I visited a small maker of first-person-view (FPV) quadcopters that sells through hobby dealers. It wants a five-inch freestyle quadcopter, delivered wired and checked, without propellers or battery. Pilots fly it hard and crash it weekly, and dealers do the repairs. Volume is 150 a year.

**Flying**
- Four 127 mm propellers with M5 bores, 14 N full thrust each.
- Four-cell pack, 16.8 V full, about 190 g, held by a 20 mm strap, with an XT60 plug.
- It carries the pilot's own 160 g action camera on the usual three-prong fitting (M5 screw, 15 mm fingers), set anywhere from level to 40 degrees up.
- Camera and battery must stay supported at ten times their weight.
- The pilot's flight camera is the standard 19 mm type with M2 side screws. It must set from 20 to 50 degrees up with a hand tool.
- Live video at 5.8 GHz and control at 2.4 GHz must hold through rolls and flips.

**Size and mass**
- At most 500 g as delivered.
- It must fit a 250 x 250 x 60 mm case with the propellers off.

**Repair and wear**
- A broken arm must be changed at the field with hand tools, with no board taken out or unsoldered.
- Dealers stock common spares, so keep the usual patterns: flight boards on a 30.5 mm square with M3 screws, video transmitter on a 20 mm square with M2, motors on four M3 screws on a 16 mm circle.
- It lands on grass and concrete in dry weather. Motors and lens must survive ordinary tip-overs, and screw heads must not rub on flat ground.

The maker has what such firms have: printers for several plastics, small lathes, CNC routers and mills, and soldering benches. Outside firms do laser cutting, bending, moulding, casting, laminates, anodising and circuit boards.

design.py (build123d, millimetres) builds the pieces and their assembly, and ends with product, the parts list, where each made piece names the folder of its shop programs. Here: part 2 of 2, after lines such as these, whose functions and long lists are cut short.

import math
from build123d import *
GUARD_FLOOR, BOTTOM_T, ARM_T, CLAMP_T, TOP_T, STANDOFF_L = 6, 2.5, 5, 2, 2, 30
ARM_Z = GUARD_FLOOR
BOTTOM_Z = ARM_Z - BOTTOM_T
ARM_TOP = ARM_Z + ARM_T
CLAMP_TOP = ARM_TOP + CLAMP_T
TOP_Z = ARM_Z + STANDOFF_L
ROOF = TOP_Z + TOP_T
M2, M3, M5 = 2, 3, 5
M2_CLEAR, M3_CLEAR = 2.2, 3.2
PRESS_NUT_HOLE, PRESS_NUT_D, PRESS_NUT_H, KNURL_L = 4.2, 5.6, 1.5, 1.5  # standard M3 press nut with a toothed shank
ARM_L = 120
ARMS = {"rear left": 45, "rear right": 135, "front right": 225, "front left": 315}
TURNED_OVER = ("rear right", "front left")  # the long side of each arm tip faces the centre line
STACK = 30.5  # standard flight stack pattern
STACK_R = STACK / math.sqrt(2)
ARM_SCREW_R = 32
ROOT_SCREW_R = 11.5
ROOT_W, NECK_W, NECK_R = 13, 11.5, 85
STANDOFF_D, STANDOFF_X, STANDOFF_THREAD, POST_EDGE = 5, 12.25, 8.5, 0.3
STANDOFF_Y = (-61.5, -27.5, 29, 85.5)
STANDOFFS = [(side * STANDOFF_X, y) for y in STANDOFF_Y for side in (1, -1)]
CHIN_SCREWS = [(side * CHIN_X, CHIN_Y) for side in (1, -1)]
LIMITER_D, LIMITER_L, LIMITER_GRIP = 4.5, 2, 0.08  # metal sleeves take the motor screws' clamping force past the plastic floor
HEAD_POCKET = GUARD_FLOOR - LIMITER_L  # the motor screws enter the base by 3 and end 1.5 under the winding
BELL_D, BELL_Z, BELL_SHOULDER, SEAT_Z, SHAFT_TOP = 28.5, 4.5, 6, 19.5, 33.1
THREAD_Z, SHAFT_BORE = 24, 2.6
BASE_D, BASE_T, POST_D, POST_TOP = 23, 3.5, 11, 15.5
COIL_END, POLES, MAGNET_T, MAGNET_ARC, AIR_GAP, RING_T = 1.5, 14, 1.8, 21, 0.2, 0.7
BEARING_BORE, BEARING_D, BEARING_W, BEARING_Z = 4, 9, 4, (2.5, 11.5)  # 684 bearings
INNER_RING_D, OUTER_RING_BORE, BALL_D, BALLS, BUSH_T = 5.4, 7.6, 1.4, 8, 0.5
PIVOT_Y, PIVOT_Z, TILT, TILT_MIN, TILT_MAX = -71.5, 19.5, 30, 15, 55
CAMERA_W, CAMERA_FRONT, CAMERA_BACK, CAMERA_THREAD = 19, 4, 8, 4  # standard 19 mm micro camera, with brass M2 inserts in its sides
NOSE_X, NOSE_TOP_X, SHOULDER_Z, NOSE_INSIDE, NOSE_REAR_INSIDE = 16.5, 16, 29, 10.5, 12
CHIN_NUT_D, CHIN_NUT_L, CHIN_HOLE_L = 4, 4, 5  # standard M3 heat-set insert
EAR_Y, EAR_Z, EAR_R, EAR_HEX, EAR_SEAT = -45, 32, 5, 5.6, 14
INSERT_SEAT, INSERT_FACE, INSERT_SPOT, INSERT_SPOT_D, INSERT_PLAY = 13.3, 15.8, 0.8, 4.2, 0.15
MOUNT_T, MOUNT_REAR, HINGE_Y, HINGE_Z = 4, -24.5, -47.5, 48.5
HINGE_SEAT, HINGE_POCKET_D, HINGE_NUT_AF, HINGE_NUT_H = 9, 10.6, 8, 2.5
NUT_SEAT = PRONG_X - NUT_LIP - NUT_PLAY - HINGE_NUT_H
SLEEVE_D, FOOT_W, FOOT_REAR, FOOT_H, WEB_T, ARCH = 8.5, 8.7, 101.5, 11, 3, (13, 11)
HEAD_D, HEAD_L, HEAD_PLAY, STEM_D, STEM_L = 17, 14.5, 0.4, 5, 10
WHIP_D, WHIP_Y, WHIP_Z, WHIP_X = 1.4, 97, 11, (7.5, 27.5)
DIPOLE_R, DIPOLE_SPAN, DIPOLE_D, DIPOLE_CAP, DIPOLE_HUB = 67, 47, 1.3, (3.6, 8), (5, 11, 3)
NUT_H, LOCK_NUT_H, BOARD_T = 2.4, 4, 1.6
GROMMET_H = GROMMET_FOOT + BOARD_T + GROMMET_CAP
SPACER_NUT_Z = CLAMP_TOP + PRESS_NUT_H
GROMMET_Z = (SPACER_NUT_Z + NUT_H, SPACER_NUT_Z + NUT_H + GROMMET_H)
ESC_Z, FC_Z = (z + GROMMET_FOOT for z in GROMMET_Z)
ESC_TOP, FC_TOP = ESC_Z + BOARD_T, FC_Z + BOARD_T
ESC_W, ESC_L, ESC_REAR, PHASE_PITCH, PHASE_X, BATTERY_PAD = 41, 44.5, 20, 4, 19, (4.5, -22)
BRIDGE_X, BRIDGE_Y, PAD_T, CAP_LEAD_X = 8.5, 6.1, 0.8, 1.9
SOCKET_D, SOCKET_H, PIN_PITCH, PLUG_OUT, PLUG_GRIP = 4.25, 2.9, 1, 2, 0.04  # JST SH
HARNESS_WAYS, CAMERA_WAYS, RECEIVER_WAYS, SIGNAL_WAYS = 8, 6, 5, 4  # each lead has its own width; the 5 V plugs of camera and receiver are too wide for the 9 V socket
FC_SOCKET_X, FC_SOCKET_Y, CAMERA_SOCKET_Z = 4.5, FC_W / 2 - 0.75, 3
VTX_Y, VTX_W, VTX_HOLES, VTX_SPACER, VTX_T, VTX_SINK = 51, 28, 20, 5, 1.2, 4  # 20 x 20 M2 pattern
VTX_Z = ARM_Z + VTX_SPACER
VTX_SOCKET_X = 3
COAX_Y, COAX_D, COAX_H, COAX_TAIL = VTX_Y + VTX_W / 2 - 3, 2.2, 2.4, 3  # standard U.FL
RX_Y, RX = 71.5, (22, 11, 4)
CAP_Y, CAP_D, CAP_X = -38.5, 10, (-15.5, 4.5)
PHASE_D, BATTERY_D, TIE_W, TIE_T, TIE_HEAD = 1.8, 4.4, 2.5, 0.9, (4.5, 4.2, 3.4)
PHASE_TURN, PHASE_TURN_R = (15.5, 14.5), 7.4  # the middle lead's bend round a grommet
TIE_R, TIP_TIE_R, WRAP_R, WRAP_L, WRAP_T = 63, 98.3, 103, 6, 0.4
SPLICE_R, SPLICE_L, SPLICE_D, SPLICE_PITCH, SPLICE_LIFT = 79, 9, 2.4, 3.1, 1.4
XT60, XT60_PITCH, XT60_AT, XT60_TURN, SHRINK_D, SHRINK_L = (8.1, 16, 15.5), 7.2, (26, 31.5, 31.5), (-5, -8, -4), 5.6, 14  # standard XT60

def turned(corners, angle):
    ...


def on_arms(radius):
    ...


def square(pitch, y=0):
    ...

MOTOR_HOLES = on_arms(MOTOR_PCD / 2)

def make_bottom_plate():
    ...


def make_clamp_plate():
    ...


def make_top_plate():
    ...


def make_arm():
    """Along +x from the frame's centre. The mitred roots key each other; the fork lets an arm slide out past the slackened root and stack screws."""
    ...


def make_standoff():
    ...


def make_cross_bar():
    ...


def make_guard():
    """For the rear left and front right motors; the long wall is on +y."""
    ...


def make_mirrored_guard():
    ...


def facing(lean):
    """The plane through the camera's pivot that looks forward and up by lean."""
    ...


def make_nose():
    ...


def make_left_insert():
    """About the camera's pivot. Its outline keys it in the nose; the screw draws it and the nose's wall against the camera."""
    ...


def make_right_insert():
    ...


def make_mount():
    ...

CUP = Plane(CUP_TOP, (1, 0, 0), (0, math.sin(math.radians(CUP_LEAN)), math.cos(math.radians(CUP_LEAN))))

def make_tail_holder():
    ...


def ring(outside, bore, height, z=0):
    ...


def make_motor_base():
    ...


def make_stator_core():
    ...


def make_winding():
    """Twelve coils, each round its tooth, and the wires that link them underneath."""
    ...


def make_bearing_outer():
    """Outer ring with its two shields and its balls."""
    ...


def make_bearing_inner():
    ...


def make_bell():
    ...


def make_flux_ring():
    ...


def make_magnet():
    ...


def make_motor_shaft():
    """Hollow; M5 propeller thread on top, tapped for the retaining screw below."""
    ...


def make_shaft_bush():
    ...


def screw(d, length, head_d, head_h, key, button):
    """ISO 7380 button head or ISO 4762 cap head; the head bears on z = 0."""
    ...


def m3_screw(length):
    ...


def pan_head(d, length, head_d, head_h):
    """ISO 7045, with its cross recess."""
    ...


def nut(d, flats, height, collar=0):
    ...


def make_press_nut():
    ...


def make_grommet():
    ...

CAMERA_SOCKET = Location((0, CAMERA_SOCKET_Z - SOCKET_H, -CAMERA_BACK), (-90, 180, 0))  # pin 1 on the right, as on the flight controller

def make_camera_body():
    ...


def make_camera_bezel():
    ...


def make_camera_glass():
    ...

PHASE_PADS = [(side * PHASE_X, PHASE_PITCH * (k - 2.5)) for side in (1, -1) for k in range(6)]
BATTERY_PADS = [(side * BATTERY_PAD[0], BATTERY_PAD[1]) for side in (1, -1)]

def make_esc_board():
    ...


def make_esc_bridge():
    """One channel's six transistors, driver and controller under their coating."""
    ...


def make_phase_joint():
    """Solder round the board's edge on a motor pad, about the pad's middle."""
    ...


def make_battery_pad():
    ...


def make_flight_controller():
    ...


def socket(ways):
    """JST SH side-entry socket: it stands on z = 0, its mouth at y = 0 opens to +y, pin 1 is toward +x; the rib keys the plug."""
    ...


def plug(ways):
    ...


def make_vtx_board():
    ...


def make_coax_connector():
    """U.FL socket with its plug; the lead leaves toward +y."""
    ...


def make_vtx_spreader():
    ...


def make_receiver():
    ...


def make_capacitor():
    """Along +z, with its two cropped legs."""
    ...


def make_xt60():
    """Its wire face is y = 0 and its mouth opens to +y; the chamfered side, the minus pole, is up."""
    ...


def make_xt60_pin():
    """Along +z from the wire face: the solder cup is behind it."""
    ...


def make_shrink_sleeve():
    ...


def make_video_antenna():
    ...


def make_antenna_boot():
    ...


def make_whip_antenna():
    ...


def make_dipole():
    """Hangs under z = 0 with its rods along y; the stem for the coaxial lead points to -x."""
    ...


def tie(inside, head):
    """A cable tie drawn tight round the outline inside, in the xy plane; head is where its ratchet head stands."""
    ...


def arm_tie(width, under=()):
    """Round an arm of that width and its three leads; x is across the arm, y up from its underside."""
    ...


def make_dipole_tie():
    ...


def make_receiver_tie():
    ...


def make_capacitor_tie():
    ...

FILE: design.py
def make_lead_tie():
    """Round both battery leads and the standoff behind them, so that a pull on the plug spares the pads."""
    with BuildSketch() as inside, Locations((0, BATTERY_D / 2)):
        RectangleRounded(2 * BATTERY_D + 1, BATTERY_D + STANDOFF_D, BATTERY_D / 2, align=(Align.CENTER, Align.MAX))
    standoff = LEAD_TIE.location.inverse() * Pos(*STANDOFFS[2], LEAD_TIE.origin.Z)
    with BuildPart() as made:
        add(tie(inside.sketch, Location((-1, BATTERY_D / 2, 0), (0, 0, 90))))
        with Locations(standoff * Rot(0, 0, 90)):  # the band twists to lie flat on the standoff
            Cylinder(STANDOFF_D / 2 + TIE_T, TIE_W, 180, align=(Align.CENTER, Align.MIN, Align.CENTER))
            Cylinder(STANDOFF_D / 2, STANDOFF_L, mode=Mode.SUBTRACT)
    return made.part


def make_lead_wrap():
    """Heat-shrink sleeve round three leads; along x, lying on z = 0."""
    with BuildPart() as wrap:
        with BuildSketch(Plane.YZ), Locations((0, PHASE_D / 2 + WRAP_T)):
            SlotOverall(3 * PHASE_D + 2 * WRAP_T, PHASE_D + 2 * WRAP_T)
            SlotOverall(3 * PHASE_D, PHASE_D, mode=Mode.SUBTRACT)
        extrude(amount=WRAP_L / 2, both=True)
    return wrap.part


# ---------------------------------------------------------------- places

FLIP = Rot(180, 0, 0)
ARM_AT = {name: Rot(0, 0, angle) for name, angle in ARMS.items()}
MOTOR_AT = [at * Pos(ARM_L, 0, ARM_TOP) for at in ARM_AT.values()]
CAMERA_AT = facing(TILT).location
PLUG_AT = Location(XT60_AT, XT60_TURN)
PIN_AT = [PLUG_AT * Location((0, 0, side * XT60_PITCH / 2), (-90, 0, 0)) for side in (-1, 1)]  # plus, minus
LEAD_TIE = Plane((STANDOFF_X + (STANDOFF_D + BATTERY_D) / 2, STANDOFF_Y[1], 28.8), (0, -1, 1), (0, 1, 1))
UNDERNEATH = Rot(0, 180, 0)
ESC_SOCKET = Pos(0, ESC_REAR, ESC_Z) * UNDERNEATH
FC_SOCKETS = {"ESC": Pos(0, FC_SOCKET_Y, FC_Z) * UNDERNEATH, "camera": Location((0, -FC_SOCKET_Y, FC_TOP), (0, 0, 180)),
              "video": Pos(FC_SOCKET_X, FC_SOCKET_Y, FC_TOP), "receiver": Pos(-FC_SOCKET_X, FC_SOCKET_Y, FC_TOP)}
VTX_SOCKET = Pos(VTX_SOCKET_X, VTX_Y - VTX_W / 2, VTX_Z) * FLIP
WIDE_SOCKETS = [ESC_SOCKET, FC_SOCKETS["ESC"]]
NARROW_SOCKETS = [FC_SOCKETS["video"], VTX_SOCKET]
CAMERA_SOCKETS = [FC_SOCKETS["camera"], CAMERA_AT * CAMERA_SOCKET]


def across_arm(name, radius, inboard=1):
    """A tie's place, with its head toward the centre line or away from it."""
    side = -inboard if name in TURNED_OVER else inboard
    return ARM_AT[name] * Plane((radius, 0, ARM_Z), (0, side, 0), (side, 0, 0)).location


# ---------------------------------------------------------------- leads

def lead(d, colour, points, first=None, last=None, end_on="frame"):
    """A lead through points; first and last are its directions at the ends."""
    points = [Vector(p) for p in points]
    steps = [b - a for a, b in zip(points, points[1:])]
    ways = [Vector(first or steps[0]), *(a.normalized() * b.length + b.normalized() * a.length for a, b in zip(steps, steps[1:])), Vector(last or steps[-1])]
    bodies = ["frame"] * (len(points) - 1) + [end_on]
    return {"d": d, "finish": colour + " rubber", "through": [[body, list(p), list(w.normalized())] for body, p, w in zip(bodies, points, ways)]}


def phase_lead(angle, k):
    """Lead k (-1, 0, 1) of a motor: along the arm, up onto the speed controller and round the grommet to its pad, where it is soldered from above."""
    lie, board, r = ARM_TOP + PHASE_D / 2, ESC_TOP + PHASE_D / 2 + 0.1, PHASE_TURN_R + k * PHASE_D
    on_arm = [(ARM_L - 9, 1, BELL_Z - 1.2), (WRAP_R + WRAP_L / 2, 1, WRAP_T), (WRAP_R - WRAP_L / 2, 1, WRAP_T), (TIP_TIE_R - 3, 1, WRAP_T)]
    on_arm += [(SPLICE_R + way * SPLICE_L / 2, SPLICE_PITCH / PHASE_D, SPLICE_LIFT) for way in (1, -1)] + [(TIE_R + way * TIE_W, 1, WRAP_T) for way in (1, -1)]
    points = turned([(u, k * PHASE_D * spread, lie + lift) for u, spread, lift in on_arm], 45)
    points += [(34.5 - 1.1 * k, 36.5 + 1.5 * k, CLAMP_TOP + 0.6), (24.5 - 1.1 * k, 29.5 + 1.5 * k, ESC_Z - 3)]
    points += [(PHASE_TURN[0] + r * math.cos(math.radians(a)), PHASE_TURN[1] + r * math.sin(math.radians(a)), board) for a in (112, 160, 200, 235 - 15 * k)]
    points += [(PHASE_X - 1.5, PHASE_PITCH * (1.5 - k) + 0.5 * k, board)]
    sx, sy = (math.copysign(1, f(math.radians(angle))) for f in (math.cos, math.sin))
    return lead(PHASE_D, "black", [(sx * x, sy * y, z) for x, y, z in points], last=(sx, -0.4 * sy * k, 0))


def wire_end(socket_at, ways, pin):
    return (socket_at * Pos(PIN_PITCH * ((ways + 1) / 2 - pin), PLUG_OUT, SOCKET_H / 2)).position


def battery_leads():
    """Fine-stranded silicone wire: it loops tightly round the second left standoff."""
    z = ESC_TOP + PAD_T + BATTERY_D / 2
    along = tuple(Plane(PIN_AT[0]).z_dir)
    ends = [[(pin * Pos(0, 0, -depth)).position for depth in (SHRINK_L, 4)] for pin in PIN_AT]
    tied = [[LEAD_TIE.from_local_coords((side * BATTERY_D / 2, 0, way * TIE_W / 2)) for way in (-1, 1)] for side in (-1, 1)]
    red = [(*BATTERY_PADS[0], z), (4.3, -29, 23.5), (5.5, -35.5, 20.5), (12, -38.5, 20), (17.5, -34.5, 22), *tied[0], (21.5, -15, 31.5), (24, 1, 31.5), *ends[0]]
    black = [(*BATTERY_PADS[1], z), (-5.3, -30, 25.3), (-1, -38.5, 25.5), (8, -40, 25.5), (15, -36, 26.5), *tied[1], (22.5, -18, 36), (23, 1, 37.5), *ends[1]]
    return [lead(BATTERY_D, "#c8141e", red, (0, -1, 0), along), lead(BATTERY_D, "black", black, (0, -1, 0), along)]


def capacitor_leads():
    """Both end on top of the battery pads, between the battery leads."""
    x, z, y, pad = CAP_X[1] + 1.5, ARM_Z + CAP_D / 2, BATTERY_PAD[1] - 1, ESC_TOP + PAD_T + 0.65
    return [lead(1.3, "#c8141e", [(x, CAP_Y, z + 2.5), (10.5, -34.5, 14.5), (7, -28.5, 17.5), (4, -28, 19.5), (CAP_LEAD_X, y, pad)], (1, 0, 0), (0, 1, 0)),
            lead(1.3, "black", [(x, CAP_Y, z - 2.5), (11.5, -33.5, 10.5), (7.5, -28.5, 15), (2.5, -29, 19), (-CAP_LEAD_X, y, pad)], (1, 0, 0), (0, 1, 0))]


def signal_leads():
    """Every wire joins the pins of one number: red lies on pin 1, black on pin 2."""
    leads, back, ahead = [], (0, 1, 0), (0, -1, 0)
    for pin, colour in enumerate(("red", "black", "white", "white", "white", "white", "yellow", "green"), 1):
        a, b = (wire_end(at, HARNESS_WAYS, pin) for at in WIDE_SOCKETS)
        leads.append(lead(0.8, colour, [a, (a.X, a.Y + 3, (a.Z + b.Z) / 2 + 0.3), b], back, ahead))
    for pin, colour in enumerate(("red", "black", "yellow", "white"), 1):
        a, b = (wire_end(at, SIGNAL_WAYS, pin) for at in NARROW_SOCKETS)
        leads.append(lead(0.8, colour, [a, (a.X, 28, 24.5), (b.X, 29.5, 14.5), b], back, back))
        a = wire_end(FC_SOCKETS["receiver"], RECEIVER_WAYS, pin)
        leads.append(lead(0.8, colour, [a, (a.X, 33, 27.5), (a.X - 1, 58, 19.5), (a.X - 1, RX_Y - 3.5, ARM_Z + RX[2])], back, (0, 0, -1)))
        a, b = (wire_end(at, CAMERA_WAYS, pin) for at in CAMERA_SOCKETS)
        slack = [(a.X, -45, 25.5), (a.X, -48, 14), (a.X, -54, 8.5)]  # the camera's lead hangs in a bight behind it, which its tilt takes up
        leads.append(lead(0.8, colour, [a, (a.X, -37, 30), *slack, b], ahead, tuple(facing(TILT).z_dir), "camera"))
    return leads


def antenna_leads():
    z, stem = ARM_Z + RX[2] / 2, ARM_Z - DIPOLE_HUB[2] / 2
    video = [(0, COAX_Y + COAX_TAIL, VTX_Z + VTX_T + COAX_H - 0.7), (0, 84, 12.5), (0, 92.3, 14.5), CUP.offset(-HEAD_L - STEM_L).origin]
    dipole = turned([(TIE_R - 4, 0, stem), (TIE_R - 14, 4, stem)], 45) + [(21, 35.5, stem + 1.5), (15.5, 42, z - 0.5), (15.3, 62, z), (RX[0] / 2, RX_Y - 3.3, z)]
    whip = [(WHIP_X[0], WHIP_Y, WHIP_Z), (2.8, WHIP_Y - 5, WHIP_Z - 0.5), (2.5, RX_Y + RX[1] / 2, z)]
    return [lead(1.1, "black", video, (0, 1, 0), tuple(CUP.z_dir)), lead(1.1, "black", dipole, (-1, -1, 0), (-1, 0, 0)), lead(1.1, "black", whip, (-1, 0, 0), (0, -1, 0))]


if __name__ == "__main__":
    arm, standoff, guard, mirrored_guard = make_arm(), make_standoff(), make_guard(), make_mirrored_guard()
    base, core, winding, outer, inner = make_motor_base(), make_stator_core(), make_winding(), make_bearing_outer(), make_bearing_inner()
    bell, flux_ring, magnet, shaft, bush = make_bell(), make_flux_ring(), make_magnet(), make_motor_shaft(), make_shaft_bush()
    m3 = {length: m3_screw(length) for length in (6, 8, 10, 12, 16, 30)}
    cap_screw, pan_screw = screw(M2, 8, 3.8, 2, 1.5, False), pan_head(M2, 12, 4, 1.6)
    limiter, chin_nut, spacer_nut = ring(LIMITER_D, M3_CLEAR, LIMITER_L), ring(CHIN_NUT_D, M3, CHIN_NUT_L, -CHIN_NUT_L), nut(M3, 5.5, NUT_H)
    shaft_screw, lock_nut, small_nut, press_nut = screw(SHAFT_BORE, 4, 4.7, 1.4, 1.5, True), nut(M3, 5.5, NUT_H, LOCK_NUT_H - NUT_H), nut(M2, 4, 1.6, 0.6), make_press_nut()
    grommet, bridge, phase_joint, battery_pad, spacer = make_grommet(), make_esc_bridge(), make_phase_joint(), make_battery_pad(), nut(M2, 4, VTX_SPACER)
    wide_socket, wide_plug, narrow_socket, narrow_plug = socket(HARNESS_WAYS), plug(HARNESS_WAYS), socket(SIGNAL_WAYS), plug(SIGNAL_WAYS)
    pin, sleeve, wrap, mid_tie, splice = make_xt60_pin(), make_shrink_sleeve(), make_lead_wrap(), arm_tie(ROOT_W), ring(SPLICE_D, PHASE_D, SPLICE_L, -SPLICE_L / 2)
    sideways = [Rot(0, 90, 0), Rot(0, -90, 0)]

    assembly = Compound(children=[
        Pos(0, 0, BOTTOM_Z) * make_bottom_plate(),  # Bottom plate-1
        *[at * (Pos(0, 0, ARM_TOP) * FLIP if name in TURNED_OVER else Pos(0, 0, ARM_Z)) * arm for name, at in ARM_AT.items()],  # Arm
        Pos(0, 0, ARM_TOP) * make_clamp_plate(),  # Clamp plate-1
        Pos(0, 0, TOP_Z) * make_top_plate(),  # Top plate-1
        *[Pos(x, y, ARM_Z) * standoff for x, y in STANDOFFS],  # Standoff
        *[Pos(x, y, BOTTOM_Z) * FLIP * m3[8] for x, y in STANDOFFS],  # Standoff screw
        *[Pos(x, y, ROOF) * m3[8] for x, y in STANDOFFS[4:]],  # Top screw
        *[Pos(x, y, ROOF + MOUNT_T) * m3[12] for x, y in STANDOFFS[:4]],  # Mount screw
        *[at * Pos(ARM_SCREW_R, 0, BOTTOM_Z) * FLIP * m3[16] for at in ARM_AT.values()],  # Arm screw
        *[at * Pos(ROOT_SCREW_R, 0, BOTTOM_Z) * FLIP * m3[12] for at in ARM_AT.values()],  # Root screw
        *[at * Pos(STACK_R, 0, ARM_Z) * FLIP * m3[30] for at in ARM_AT.values()],  # Stack screw
        *[at * Pos(ARM_SCREW_R, 0, CLAMP_TOP) * lock_nut for at in ARM_AT.values()],  # Lock nut
        *[at * Pos(r, 0, CLAMP_TOP) * press_nut for r in (ROOT_SCREW_R, STACK_R) for at in ARM_AT.values()],  # Press nut
        *[at * Pos(STACK_R, 0, SPACER_NUT_Z) * spacer_nut for at in ARM_AT.values()],  # Spacer nut
        *[at * Pos(ARM_L, 0) * guard for name, at in ARM_AT.items() if name not in TURNED_OVER],  # Guard
        *[at * Pos(ARM_L, 0) * mirrored_guard for name, at in ARM_AT.items() if name in TURNED_OVER],  # Mirrored guard
        *[at * Pos(x, y, HEAD_POCKET - ARM_TOP) * limiter for at in MOTOR_AT for x, y in MOTOR_HOLES],  # Guard sleeve
        *[at * Pos(x, y, HEAD_POCKET - ARM_TOP) * FLIP * m3[10] for at in MOTOR_AT for x, y in MOTOR_HOLES],  # Motor screw
        *[at * base for at in MOTOR_AT],  # Motor base
        *[at * core for at in MOTOR_AT],  # Stator core
        *[at * winding for at in MOTOR_AT],  # Stator winding
        *[at * Pos(0, 0, z) * outer for at in MOTOR_AT for z in BEARING_Z],  # Bearing outer ring
        *[at * Pos(0, 0, z) * inner for at in MOTOR_AT for z in BEARING_Z],  # Bearing inner ring
        *[at * bell for at in MOTOR_AT],  # Rotor bell
        *[at * flux_ring for at in MOTOR_AT],  # Flux ring
        *[at * Rot(0, 0, k * 360 / POLES) * magnet for at in MOTOR_AT for k in range(POLES)],  # Rotor magnet
        *[at * shaft for at in MOTOR_AT],  # Motor shaft
        *[at * bush for at in MOTOR_AT],  # Shaft bush
        *[at * Pos(0, 0, BEARING_Z[0] - BUSH_T) * FLIP * shaft_screw for at in MOTOR_AT],  # Shaft screw
        make_nose(),  # Nose-1
        *[Pos(x, y, ARM_Z) * FLIP * chin_nut for x, y in CHIN_SCREWS],  # Chin insert
        *[Pos(x, y, BOTTOM_Z) * FLIP * m3[6] for x, y in CHIN_SCREWS],  # Chin screw
        Pos(0, PIVOT_Y, PIVOT_Z) * make_left_insert(),  # Left camera insert-1
        Pos(0, PIVOT_Y, PIVOT_Z) * make_right_insert(),  # Right camera insert-1
        CAMERA_AT * make_camera_body(),  # Camera body-1
        CAMERA_AT * make_camera_bezel(),  # Camera bezel-1
        CAMERA_AT * make_camera_glass(),  # Camera lens-1
        *[Pos(0, PIVOT_Y, PIVOT_Z) * way * Pos(0, 0, INSERT_FACE - INSERT_SPOT) * cap_screw for way in sideways],  # Camera screw
        Pos(-NOSE_REAR_INSIDE, EAR_Y, EAR_Z) * sideways[0] * make_cross_bar(),  # Cross bar-1
        *[Pos(0, EAR_Y, EAR_Z) * way * Pos(0, 0, EAR_SEAT) * cap_screw for way in sideways],  # Ear screw
        make_mount(),  # Action camera mount-1
        Pos(HINGE_SEAT, HINGE_Y, HINGE_Z) * sideways[0] * screw(M5, 25, 9.5, 2.75, 3, True),  # Hinge screw-1
        Pos(-NUT_SEAT, HINGE_Y, HINGE_Z) * sideways[1] * nut(M5, HINGE_NUT_AF, HINGE_NUT_H),  # Hinge nut-1
        make_tail_holder(),  # Tail holder-1
        CUP.location * make_video_antenna(),  # Video antenna-1
        CUP.location * make_antenna_boot(),  # Antenna boot-1
        Pos(WHIP_X[0], WHIP_Y, WHIP_Z) * sideways[0] * make_whip_antenna(),  # Whip antenna-1
        ARM_AT["rear left"] * Pos(DIPOLE_R, 0, ARM_Z) * make_dipole(),  # T antenna-1
        *[Pos(x, y, z) * grommet for z in GROMMET_Z for x, y in on_arms(STACK_R)],  # Grommet
        *[Pos(x, y, GROMMET_Z[1] + GROMMET_H) * lock_nut for x, y in on_arms(STACK_R)],  # Stack nut
        Pos(0, 0, ESC_Z) * make_esc_board(),  # Speed controller-1
        *[Pos(x, y, ESC_Z) * FLIP * bridge for x, y in ((side * BRIDGE_X, way * BRIDGE_Y) for side in (1, -1) for way in (1, -1))],  # Motor bridge
        *[Location((x, y, ESC_Z), (0, 0, 0 if x > 0 else 180)) * phase_joint for x, y in PHASE_PADS],  # Motor pad
        *[Pos(x, y, ESC_Z) * at * battery_pad for at in (Pos(0, 0, BOARD_T), FLIP) for x, y in BATTERY_PADS],  # Battery pad
        Pos(0, 0, FC_Z) * make_flight_controller(),  # Flight controller-1
        *[at * wide_socket for at in WIDE_SOCKETS],  # Harness socket
        *[at * wide_plug for at in WIDE_SOCKETS],  # Harness plug
        *[at * narrow_socket for at in NARROW_SOCKETS],  # Signal socket
        *[at * narrow_plug for at in NARROW_SOCKETS],  # Signal plug
        FC_SOCKETS["camera"] * socket(CAMERA_WAYS),  # Camera socket-1
        *[at * plug(CAMERA_WAYS) for at in CAMERA_SOCKETS],  # Camera plug
        FC_SOCKETS["receiver"] * socket(RECEIVER_WAYS),  # Receiver socket-1
        FC_SOCKETS["receiver"] * plug(RECEIVER_WAYS),  # Receiver plug-1
        Pos(0, VTX_Y, VTX_Z) * make_vtx_board(),  # Video transmitter-1
        Pos(0, VTX_Y, VTX_Z) * make_vtx_spreader(),  # Heat spreader-1
        Pos(0, COAX_Y, VTX_Z + VTX_T) * make_coax_connector(),  # Antenna connector-1
        *[Pos(x, y, ARM_Z) * spacer for x, y in square(VTX_HOLES, VTX_Y)],  # Transmitter spacer
        *[Pos(x, y, BOTTOM_Z) * FLIP * pan_screw for x, y in square(VTX_HOLES, VTX_Y)],  # Transmitter screw
        *[Pos(x, y, VTX_Z + VTX_T) * small_nut for x, y in square(VTX_HOLES, VTX_Y)],  # Transmitter nut
        Pos(0, RX_Y, ARM_Z) * make_receiver(),  # Receiver-1
        Location((CAP_X[0], CAP_Y, ARM_Z + CAP_D / 2), (0, 90, 90)) * make_capacitor(),  # Capacitor-1
        PLUG_AT * make_xt60(),  # Battery plug-1
        *[at * pin for at in PIN_AT],  # Battery plug pin
        *[at * sleeve for at in PIN_AT],  # Shrink sleeve
        *[at * Pos(WRAP_R, 0, ARM_TOP) * wrap for at in ARM_AT.values()],  # Lead wrap
        *[at * Pos(SPLICE_R, k * SPLICE_PITCH, ARM_TOP + PHASE_D / 2 + SPLICE_LIFT) * sideways[0] * splice for at in ARM_AT.values() for k in (-1, 0, 1)],  # Splice sleeve
        *[across_arm(name, TIE_R) * mid_tie for name in list(ARMS)[1:]],  # Arm tie
        across_arm("front right", TIP_TIE_R, -1) * arm_tie(NECK_W),  # Tip tie-1
        across_arm("rear left", TIE_R) * make_dipole_tie(),  # Antenna tie-1
        Location((0, RX_Y, ARM_Z), (90, 0, 0)) * make_receiver_tie(),  # Receiver tie-1
        Plane.YZ.shift_origin((0, CAP_Y, ARM_Z)).offset(sum(CAP_X) / 2).location * make_capacitor_tie(),  # Capacitor tie-1
        LEAD_TIE.location * make_lead_tie(),  # Lead tie-1
    ])

    def copies(name, *numbers):
        return [f"{name}-{n}" for n in numbers]

    def run(name, count, first=1):
        return copies(name, *range(first, first + count))

    def stator(n):
        return [f"Motor base-{n}", f"Stator core-{n}", f"Stator winding-{n}", *run("Bearing outer ring", 2, 2 * n - 1)]

    def rotor(n):
        return [f"Rotor bell-{n}", f"Flux ring-{n}", f"Motor shaft-{n}", f"Shaft bush-{n}", f"Shaft screw-{n}", *run("Bearing inner ring", 2, 2 * n - 1), *run("Rotor magnet", POLES, POLES * (n - 1) + 1)]

    def put(names, way=None, travel=20, **how):
        return {"put": names, **({"from": way, "travel": travel} if way else {}), **how}

    def bought(name, material, finish, grams, **more):
        return {"bought": name, "material": material, "finish": finish, "grams": grams, **more}

    def thread(male, d, pitch, start, end):
        return {"male": male, "d": d, "pitch": pitch, "from": list(start), "to": list(end)}

    def carbon(folder):
        return {"folder": folder, "material": "phenolic laminate", "finish": "#2a2a2c plastic"}

    def alloy(folder):
        return {"folder": folder, "material": "aluminium 7075-T6", "finish": "black anodised"}

    def printed(folder, colour):
        return {"folder": folder, "material": "PA12", "finish": colour + " plastic"}

    def black_screw(size):
        return {"bought": size, "finish": "blackened steel"}

    def cable_tie():
        return bought("cable tie 2.5 x 100, nylon, 80 N", "pa66", "black plastic", 0.2, flexible=True)

    MOTOR = "brushless outrunner motor 2207, 2450 KV, 16.8 V, 40 A, shaft M5"
    CAMERA = "FPV micro camera 19 mm, 5 V 0.6 W"
    ESC = "four-channel brushless speed controller, 4 x 60 A, 3 to 6 cells"
    VTX = "video transmitter 5.8 GHz 400 mW, 9 V 3 W"
    VIDEO_ANTENNA = "5.8 GHz circular antenna, capped, with coaxial lead"
    BATTERY_PLUG = "XT60 battery plug, 60 A, 180 A peak"
    ABOVE, BELOW, LEFT, RIGHT, BEHIND, AHEAD = [0, 0, 1], [0, 0, -1], [1, 0, 0], [-1, 0, 0], [0, 1, 0], [0, -1, 0]
    motors = list(enumerate(ARMS, 1))
    camera = ["Camera body-1", "Camera bezel-1", "Camera lens-1"]
    guards = ["Guard-1", "Mirrored guard-1", "Guard-2", "Mirrored guard-2"]
    outward = [list(Plane(at).x_dir) for at in ARM_AT.values()]
    sight = facing(TILT).z_dir

    def spin(degrees):
        """Diagonal rotors turn the same way."""
        return {f"{name} rotor": -degrees if name in TURNED_OVER else degrees for name in ARMS}

    product = {
        "name": "5-inch FPV freestyle quadcopter",
        "yearly": 150,
        "pieces": {
            "Bottom plate": carbon("bottom_plate"),
            "Arm": alloy("arm"),
            "Clamp plate": alloy("clamp_plate"),
            "Top plate": {**carbon("top_plate"), "finish": "#4a4a4c plastic"},
            "Standoff": {"folder": "standoff", "material": "aluminium 6061-T6", "finish": "black anodised"},
            "Cross bar": {"folder": "cross_bar", "material": "aluminium 6061-T6", "finish": "black anodised"},
            "Guard": printed("guard", "white"),
            "Mirrored guard": printed("mirrored_guard", "white"),
            "Nose": printed("nose", "black"),
            "Left camera insert": printed("left_insert", "white"),
            "Right camera insert": printed("right_insert", "white"),
            "Action camera mount": printed("mount", "black"),
            "Tail holder": printed("tail_holder", "white"),
            "Flight controller": {"folder": "flight_controller", "material": "FR4", "finish": "black plastic"},
            "Standoff screw": black_screw("ISO7380 M3x8"),
            "Top screw": black_screw("ISO7380 M3x8"),
            "Mount screw": black_screw("ISO7380 M3x12"),
            "Arm screw": black_screw("ISO7380 M3x16"),
            "Root screw": black_screw("ISO7380 M3x12"),
            "Stack screw": black_screw("ISO7380 M3x30"),

            "Chin screw": black_screw("ISO7380 M3x6"),
            "Motor screw": black_screw("ISO7380 M3x10"),
            "Hinge screw": black_screw("ISO7380 M5x25"),
            "Ear screw": black_screw("ISO4762 M2x8"),
            "Transmitter screw": black_screw("ISO7045 M2x12"),
            "Camera screw": {"bought": "ISO4762 M2x8", "finish": "stainless steel"},
            "Chin insert": {"bought": "INSERT M3x4"},
            "Lock nut": {"bought": "ISO10511 M3"},
            "Press nut": bought("hardened knurled press nut M3, hole 4.2, shank 1.5", "steel", "zinc steel", 0.3, threads=[thread(False, M3, 0.5, (0, 0, -KNURL_L), (0, 0, PRESS_NUT_H))]),
            "Spacer nut": bought("nylon hexagon nut M3", "nylon", "grey plastic", 0.05, threads=[thread(False, M3, 0.5, (0, 0, 0), (0, 0, NUT_H))]),  # run down by hand
            "Guard sleeve": bought("knurled compression limiter M3 x 2, bore 3.2, outside 4.5", "aluminium", "aluminium", 0.04),
            "Hinge nut": {"bought": "ISO4035 M5"},
            "Transmitter nut": {"bought": "ISO10511 M2"},
            "Stack nut": {"bought": "ISO10511 M3"},  # set to squeeze the grommets lightly
            "Motor base": bought(MOTOR, "aluminium 7075", "black anodised", 3.3, threads=[thread(False, M3, 0.5, (x, y, 0), (x, y, BASE_T)) for x, y in MOTOR_HOLES]),
            "Stator core": bought(MOTOR, "silicon steel", "#3f5a3c paint", 7.2),
            "Stator winding": bought(MOTOR, "copper", "copper", 5.5),
            "Bearing outer ring": bought(MOTOR, "bearing steel", "steel", 0.6),
            "Bearing inner ring": bought(MOTOR, "bearing steel", "steel", 0.3),
            "Rotor bell": bought(MOTOR, "aluminium 7075", "black anodised", 3.2, inside="aluminium"),
            "Flux ring": bought(MOTOR, "steel", "blackened steel", 4),
            "Rotor magnet": bought(MOTOR, "neodymium", "nickel", 0.4),
            "Motor shaft": bought(MOTOR, "stainless steel", "stainless steel", 2.8, threads=[thread(True, M5, 0.8, (0, 0, THREAD_Z), (0, 0, SHAFT_TOP))]),
            "Shaft bush": bought(MOTOR, "brass", "brass", 0.1),
            "Shaft screw": bought(MOTOR, "steel", "blackened steel", 0.3),
            "Camera body": bought(CAMERA, "ABS", "black plastic", 7, threads=[thread(False, M2, 0.4, (side * CAMERA_W / 2, 0, 0), (side * (CAMERA_W / 2 - CAMERA_THREAD), 0, 0)) for side in (1, -1)]),
            "Camera bezel": bought(CAMERA, "aluminium", "aluminium", 0.2),
            "Camera lens": bought(CAMERA, "glass", "#1e2130 plastic", 0.15),
            "Speed controller": bought(ESC, "FR4", "black plastic", 9.5),
            "Motor bridge": bought(ESC, "epoxy", "dark grey plastic", 0.6),
            "Motor pad": bought(ESC, "tin", "tin", 0.1),
            "Battery pad": bought(ESC, "tin", "tin", 0.2),
            "Grommet": bought("silicone damping grommet M3, for a 4 mm board hole", "silicone", "dark grey rubber", 0.14),
            "Harness socket": bought("JST SH socket, 8 ways", "nylon", "#e8e2cc plastic", 0.15),
            "Harness plug": bought("JST SH plug, 8 ways", "nylon", "white plastic", 0.1),
            "Signal socket": bought("JST SH socket, 4 ways", "nylon", "#e8e2cc plastic", 0.1),
            "Signal plug": bought("JST SH plug, 4 ways", "nylon", "white plastic", 0.05),
            "Camera socket": bought("JST SH socket, 6 ways", "nylon", "#e8e2cc plastic", 0.12),
            "Camera plug": bought("JST SH plug, 6 ways", "nylon", "white plastic", 0.07),
            "Receiver socket": bought("JST SH socket, 5 ways", "nylon", "#e8e2cc plastic", 0.11),
            "Receiver plug": bought("JST SH plug, 5 ways", "nylon", "white plastic", 0.06),
            "Video transmitter": bought(VTX, "FR4", "black plastic", 4),
            "Heat spreader": bought(VTX, "aluminium", "aluminium", 2.7),
            "Antenna connector": bought("U.FL coaxial connector, socket and plug", "brass", "gold", 0.1),
            "Transmitter spacer": bought("hexagon spacer M2 x 5, tapped through, 4 across flats, nylon", "nylon", "black plastic", 0.06, threads=[thread(False, M2, 0.4, (0, 0, 0), (0, 0, VTX_SPACER))]),
            "Receiver": bought("radio receiver 2.4 GHz in heat shrink, two antennas, 5 V 0.5 W", "FR4", "black plastic", 1.8),
            "Video antenna": bought(VIDEO_ANTENNA, "ABS", "black plastic", 3.2),
            "Antenna boot": bought(VIDEO_ANTENNA, "rubber", "black rubber", 0.3),
            "Whip antenna": bought("2.4 GHz whip antenna in a rubber sleeve, with coaxial lead", "rubber", "black rubber", 0.3),
            "T antenna": bought("2.4 GHz T dipole antenna with coaxial lead", "nylon", "black plastic", 1.2),
            "Capacitor": bought("low-ESR electrolytic capacitor 1000 uF 35 V, 10 x 20", "aluminium", "black plastic", 2.6),
            "Battery plug": bought(BATTERY_PLUG, "nylon", "#f2b01e plastic", 1.2),
            "Battery plug pin": bought(BATTERY_PLUG, "brass", "gold", 1.2),
            "Shrink sleeve": bought("heat-shrink sleeve 6 mm", "rubber", "black rubber", 0.15),
            "Lead wrap": bought("heat-shrink sleeve 5 mm", "rubber", "black rubber", 0.05),
            "Splice sleeve": bought("heat-shrink sleeve 3 mm", "rubber", "black rubber", 0.03),
            **{name: cable_tie() for name in ("Arm tie", "Tip tie", "Antenna tie", "Receiver tie", "Capacitor tie", "Lead tie")},
        },
        "bodies": {
            "frame": ["Bottom plate-1"],
            **{f"{name} rotor": rotor(n) for n, name in motors},
            "camera": camera + ["Camera screw-1", "Camera screw-2", "Camera plug-2"],
            "hinge screw": ["Hinge screw-1"],
        },
        "joins": [
            *[[name, "Clamp plate-1", "press"] for name in run("Press nut", 8)],
            *[[name, guard, "press"] for n, guard in enumerate(guards) for name in run("Guard sleeve", 4, 4 * n + 1)],
            *[[name, "Nose-1", "press"] for name in run("Chin insert", 2)],  # set with heat
            *[["Tail holder-1", name, "press"] for name in run("Standoff", 2, 7)],
            ["Hinge nut-1", "Action camera mount-1", "snap"],  # the lip keeps it in; the hexagon takes the torque and the seat the pull
            ["Antenna boot-1", "Tail holder-1", "press"],
            ["Whip antenna-1", "Tail holder-1", "press"],
            *[[name, "Speed controller-1", "solder"] for name in ["Harness socket-1"] + run("Motor bridge", 4) + run("Motor pad", 12) + run("Battery pad", 4)],
            *[[name, "Flight controller-1", "solder"] for name in ("Harness socket-2", "Camera socket-1", "Signal socket-1", "Receiver socket-1")],
            *[[name, "Video transmitter-1", "solder"] for name in ("Signal socket-2", "Antenna connector-1")],
            *[[f"Harness plug-{n}", f"Harness socket-{n}", "press"] for n in (1, 2)],  # JST SH plugs have a friction lock
            *[[f"Signal plug-{n}", f"Signal socket-{n}", "press"] for n in (1, 2)],
            ["Camera plug-1", "Camera socket-1", "press"],
            ["Camera plug-2", "Camera body-1", "press"],
            ["Receiver plug-1", "Receiver socket-1", "press"],
            *[[f"Shrink sleeve-{n}", f"Battery plug pin-{n}", "press"] for n in (1, 2)],  # shrunk on with heat
            *[[f"Arm tie-{n}", f"Arm-{n + 1}", "tie"] for n in (1, 2, 3)],
            ["Tip tie-1", "Arm-3", "tie"],
            ["Antenna tie-1", "Arm-1", "tie"], ["Antenna tie-1", "T antenna-1", "tie"],
            ["Receiver tie-1", "Bottom plate-1", "tie"], ["Receiver tie-1", "Receiver-1", "tie"],
            ["Capacitor tie-1", "Bottom plate-1", "tie"], ["Capacitor tie-1", "Capacitor-1", "tie"],
            ["Lead tie-1", "Standoff-3", "tie"],
        ],
        "joints": [
            *[{"name": f"{name} rotor", "type": "hinge", "on": "frame", "moves": f"{name} rotor", "at": list(at.position), "axis": ABOVE} for name, at in zip(ARMS, MOTOR_AT)],
            {"name": "camera tilt", "type": "hinge", "on": "frame", "moves": "camera", "at": [0, PIVOT_Y, PIVOT_Z], "axis": RIGHT, "range": [TILT_MIN - TILT, TILT_MAX - TILT],
             "holds_by": ["Nose-1", "Camera body-1"]},  # set with both side screws slackened; tightened, they clamp the nose's walls to the camera
            {"name": "action camera clamp", "type": "screw", "on": "frame", "moves": "hinge screw", "at": [0, HINGE_Y, HINGE_Z], "axis": LEFT, "pitch": 0.8, "range": [0, 4500], "comes_out": True},
        ],
        "stops": [{"joint": "camera tilt", "at": end - TILT, "between": ["Camera body-1", "Nose-1"]} for end in (TILT_MIN, TILT_MAX)],
        # 3.9 mN m an ampere: 25 A rated, 40 A peak; 30,000 rpm under a 5-inch propeller
        "drives": [{"joint": f"{name} rotor", "by": [f"Stator core-{n}", f"Rotor bell-{n}"], "rated": 0.1, "peak": 0.155, "speed": 30000 * 6} for n, name in motors],
        "tools": [{"on": "Action camera mount-1", "at": [0, HINGE_Y, HINGE_Z], "payload_kg": 0.16}],
        "balances": True,  # it flies
        # Battery rail: 4 cells, 16.8 V full, 160 A in bursts: XT60, two 12 AWG leads, the speed controller's pads, the capacitor across them.
        #   Each motor: its own 60 A bridge on the speed controller, three 20 AWG leads, 40 A peak. No brakes or encoders: back-EMF gives the rotor's place.
        #   Eight-wire harness to the flight controller: battery, ground, four motor commands, current, telemetry.
        # 9 V, 1 A, from the flight controller: video transmitter (supply, ground, video, serial); coaxial lead to the tail antenna.
        # 3.3 V, 0.3 A, on the flight controller: processor, motion sensor and the on-screen display between camera and transmitter.
        # No stop button: the pilot disarms by radio, a lost signal stops the motors, and pulling the XT60 cuts every rail.
        # No cell is on board as delivered, and no fuse: the speed controller and both converters limit their own current.
        "cables": [*[phase_lead(angle, k) for angle in ARMS.values() for k in (-1, 0, 1)], *battery_leads(), *capacitor_leads(), *signal_leads(), *antenna_leads()],
        "order": [
            put(["Bottom plate-1"]),
            # one hand holds each post while the other drives its screw
            *[step for n in range(1, 9) for step in (put([f"Standoff-{n}"], ABOVE), put([f"Standoff screw-{n}"], BELOW))],
            *[step for n in range(1, 5) for step in (put([f"Transmitter spacer-{n}"], ABOVE), put([f"Transmitter screw-{n}"], BELOW))],
            # each arm slides home with its fork on a stack screw, which then clamps it; their heads drop into the bottom plate
            {"group": "cross", "steps": [
                put(["Clamp plate-1"]),
                put(run("Press nut", 8), ABOVE),
                put(run("Stack screw", 4), BELOW, 35),
                *[put([name], way, 30) for name, way in zip(run("Arm", 4), outward)]]},
            put(["@cross"], ABOVE, 40),
            put(run("Root screw", 4), BELOW),
            *[step for n in range(1, 5) for step in (put([f"Arm screw-{n}"], BELOW), put([f"Lock nut-{n}"], ABOVE))],
            put(run("Spacer nut", 4), ABOVE, 25),
            *[step for n, guard in enumerate(guards) for step in ({"group": f"guard {n + 1}", "steps": [put([guard]), put(run("Guard sleeve", 4, 4 * n + 1), BELOW)]}, put([f"@guard {n + 1}"], BELOW, 25))],
            *[put(stator(n) + rotor(n), ABOVE) for n, _ in motors],
            put(run("Motor screw", 16), BELOW),
            put(run("Lead wrap", 4) + run("Splice sleeve", 12), in_place="threaded"),  # slid over the leads and shrunk
            {"group": "transmitter", "steps": [put(["Video transmitter-1", "Heat spreader-1"]), put(["Signal socket-2"], BELOW), put(["Antenna connector-1"], ABOVE), put(["Signal plug-2"], AHEAD, 5)]},
            put(["@transmitter"], ABOVE),
            put(run("Transmitter nut", 4), ABOVE),
            put(["Receiver-1", "Capacitor-1"], ABOVE),
            put(["Receiver tie-1", "Capacitor tie-1"], in_place="tied"),
            {"group": "speed controller", "steps": [put(["Speed controller-1"] + run("Motor bridge", 4) + run("Motor pad", 12) + run("Battery pad", 4)), put(["Harness socket-1"], BELOW), put(run("Grommet", 4), ABOVE)]},
            put(["@speed controller"], ABOVE, 25),  # motor, battery and capacitor leads are soldered on now, all from above
            {"group": "battery plug", "steps": [put(["Battery plug-1"] + run("Battery plug pin", 2)), put(run("Shrink sleeve", 2), list(-Plane(PIN_AT[0]).z_dir))]},
            put(["@battery plug"], LEFT),
            {"group": "flight controller", "steps": [put(["Flight controller-1"]), put(["Camera socket-1", "Signal socket-1", "Receiver socket-1"], ABOVE), put(["Harness socket-2"], BELOW), put(run("Grommet", 4, 5), ABOVE)]},
            put(["@flight controller"], ABOVE),
            put(run("Stack nut", 4), ABOVE),
            put(run("Harness plug", 2) + ["Signal plug-1", "Receiver plug-1"], BEHIND, 5),
            {"group": "nose", "steps": [
                put(["Nose-1"]),
                put(run("Chin insert", 2), BELOW),
                put(camera, list(-sight), 40),
                put(["Camera plug-2"], list(-sight), 5),
                put(["Left camera insert-1"], LEFT), put(["Right camera insert-1"], RIGHT),
                put(["Cross bar-1"], ABOVE),
                put(["Camera screw-1", "Ear screw-1"], LEFT), put(["Camera screw-2", "Ear screw-2"], RIGHT)]},
            put(["@nose"], ABOVE, 40),
            put(run("Chin screw", 2), BELOW),
            put(["Camera plug-1"], AHEAD, 5),
            {"group": "tail", "steps": [put(["Tail holder-1"]), put(["Video antenna-1", "Antenna boot-1"], list(CUP.z_dir), 30),
                                        put(["Whip antenna-1"], path=[[WHIP_X[0] - WHIP_X[1], 0, 0], [0, 0, -FOOT_H]])]},
            put(["@tail"], ABOVE, 40),
            put(["T antenna-1"], BELOW),
            put(["Antenna tie-1", "Tip tie-1", "Lead tie-1"] + run("Arm tie", 3), in_place="tied"),
            put(["Top plate-1"], ABOVE),
            {"group": "mount", "steps": [put(["Action camera mount-1"]), put(["Hinge nut-1"], RIGHT)]},
            put(["@mount"], ABOVE),
            put(run("Top screw", 4) + run("Mount screw", 4), ABOVE),
            put(["Hinge screw-1"], LEFT, 30),
        ],
        "show": [
            {"move": {"camera tilt": TILT_MIN - TILT}, "seconds": 0.6},
            {"move": {"camera tilt": TILT_MAX - TILT}, "seconds": 1},
            {"move": {"camera tilt": 0, **spin(360)}, "seconds": 1.2},
            {"move": spin(3960), "seconds": 3.2, "steady": True},
        ],
        "spec": {
            "grams": 480,
            "volts": 16.8,
            "mates": [["Clamp plate-1", f"holes {STACK}"], ["Motor shaft-1", "M5"]],
            # full thrust of a 5-inch propeller; a 160 g action camera and a 190 g battery at ten times their weight
            "loads": [*[{"on": f"Motor base-{n}", "newtons": 14, "way": ABOVE} for n, _ in motors],
                      {"on": "Action camera mount-1", "newtons": 16, "way": BELOW}, {"on": "Top plate-1", "newtons": 19, "way": BELOW, "at": [0, 0, ROOF]}],
        },
    }
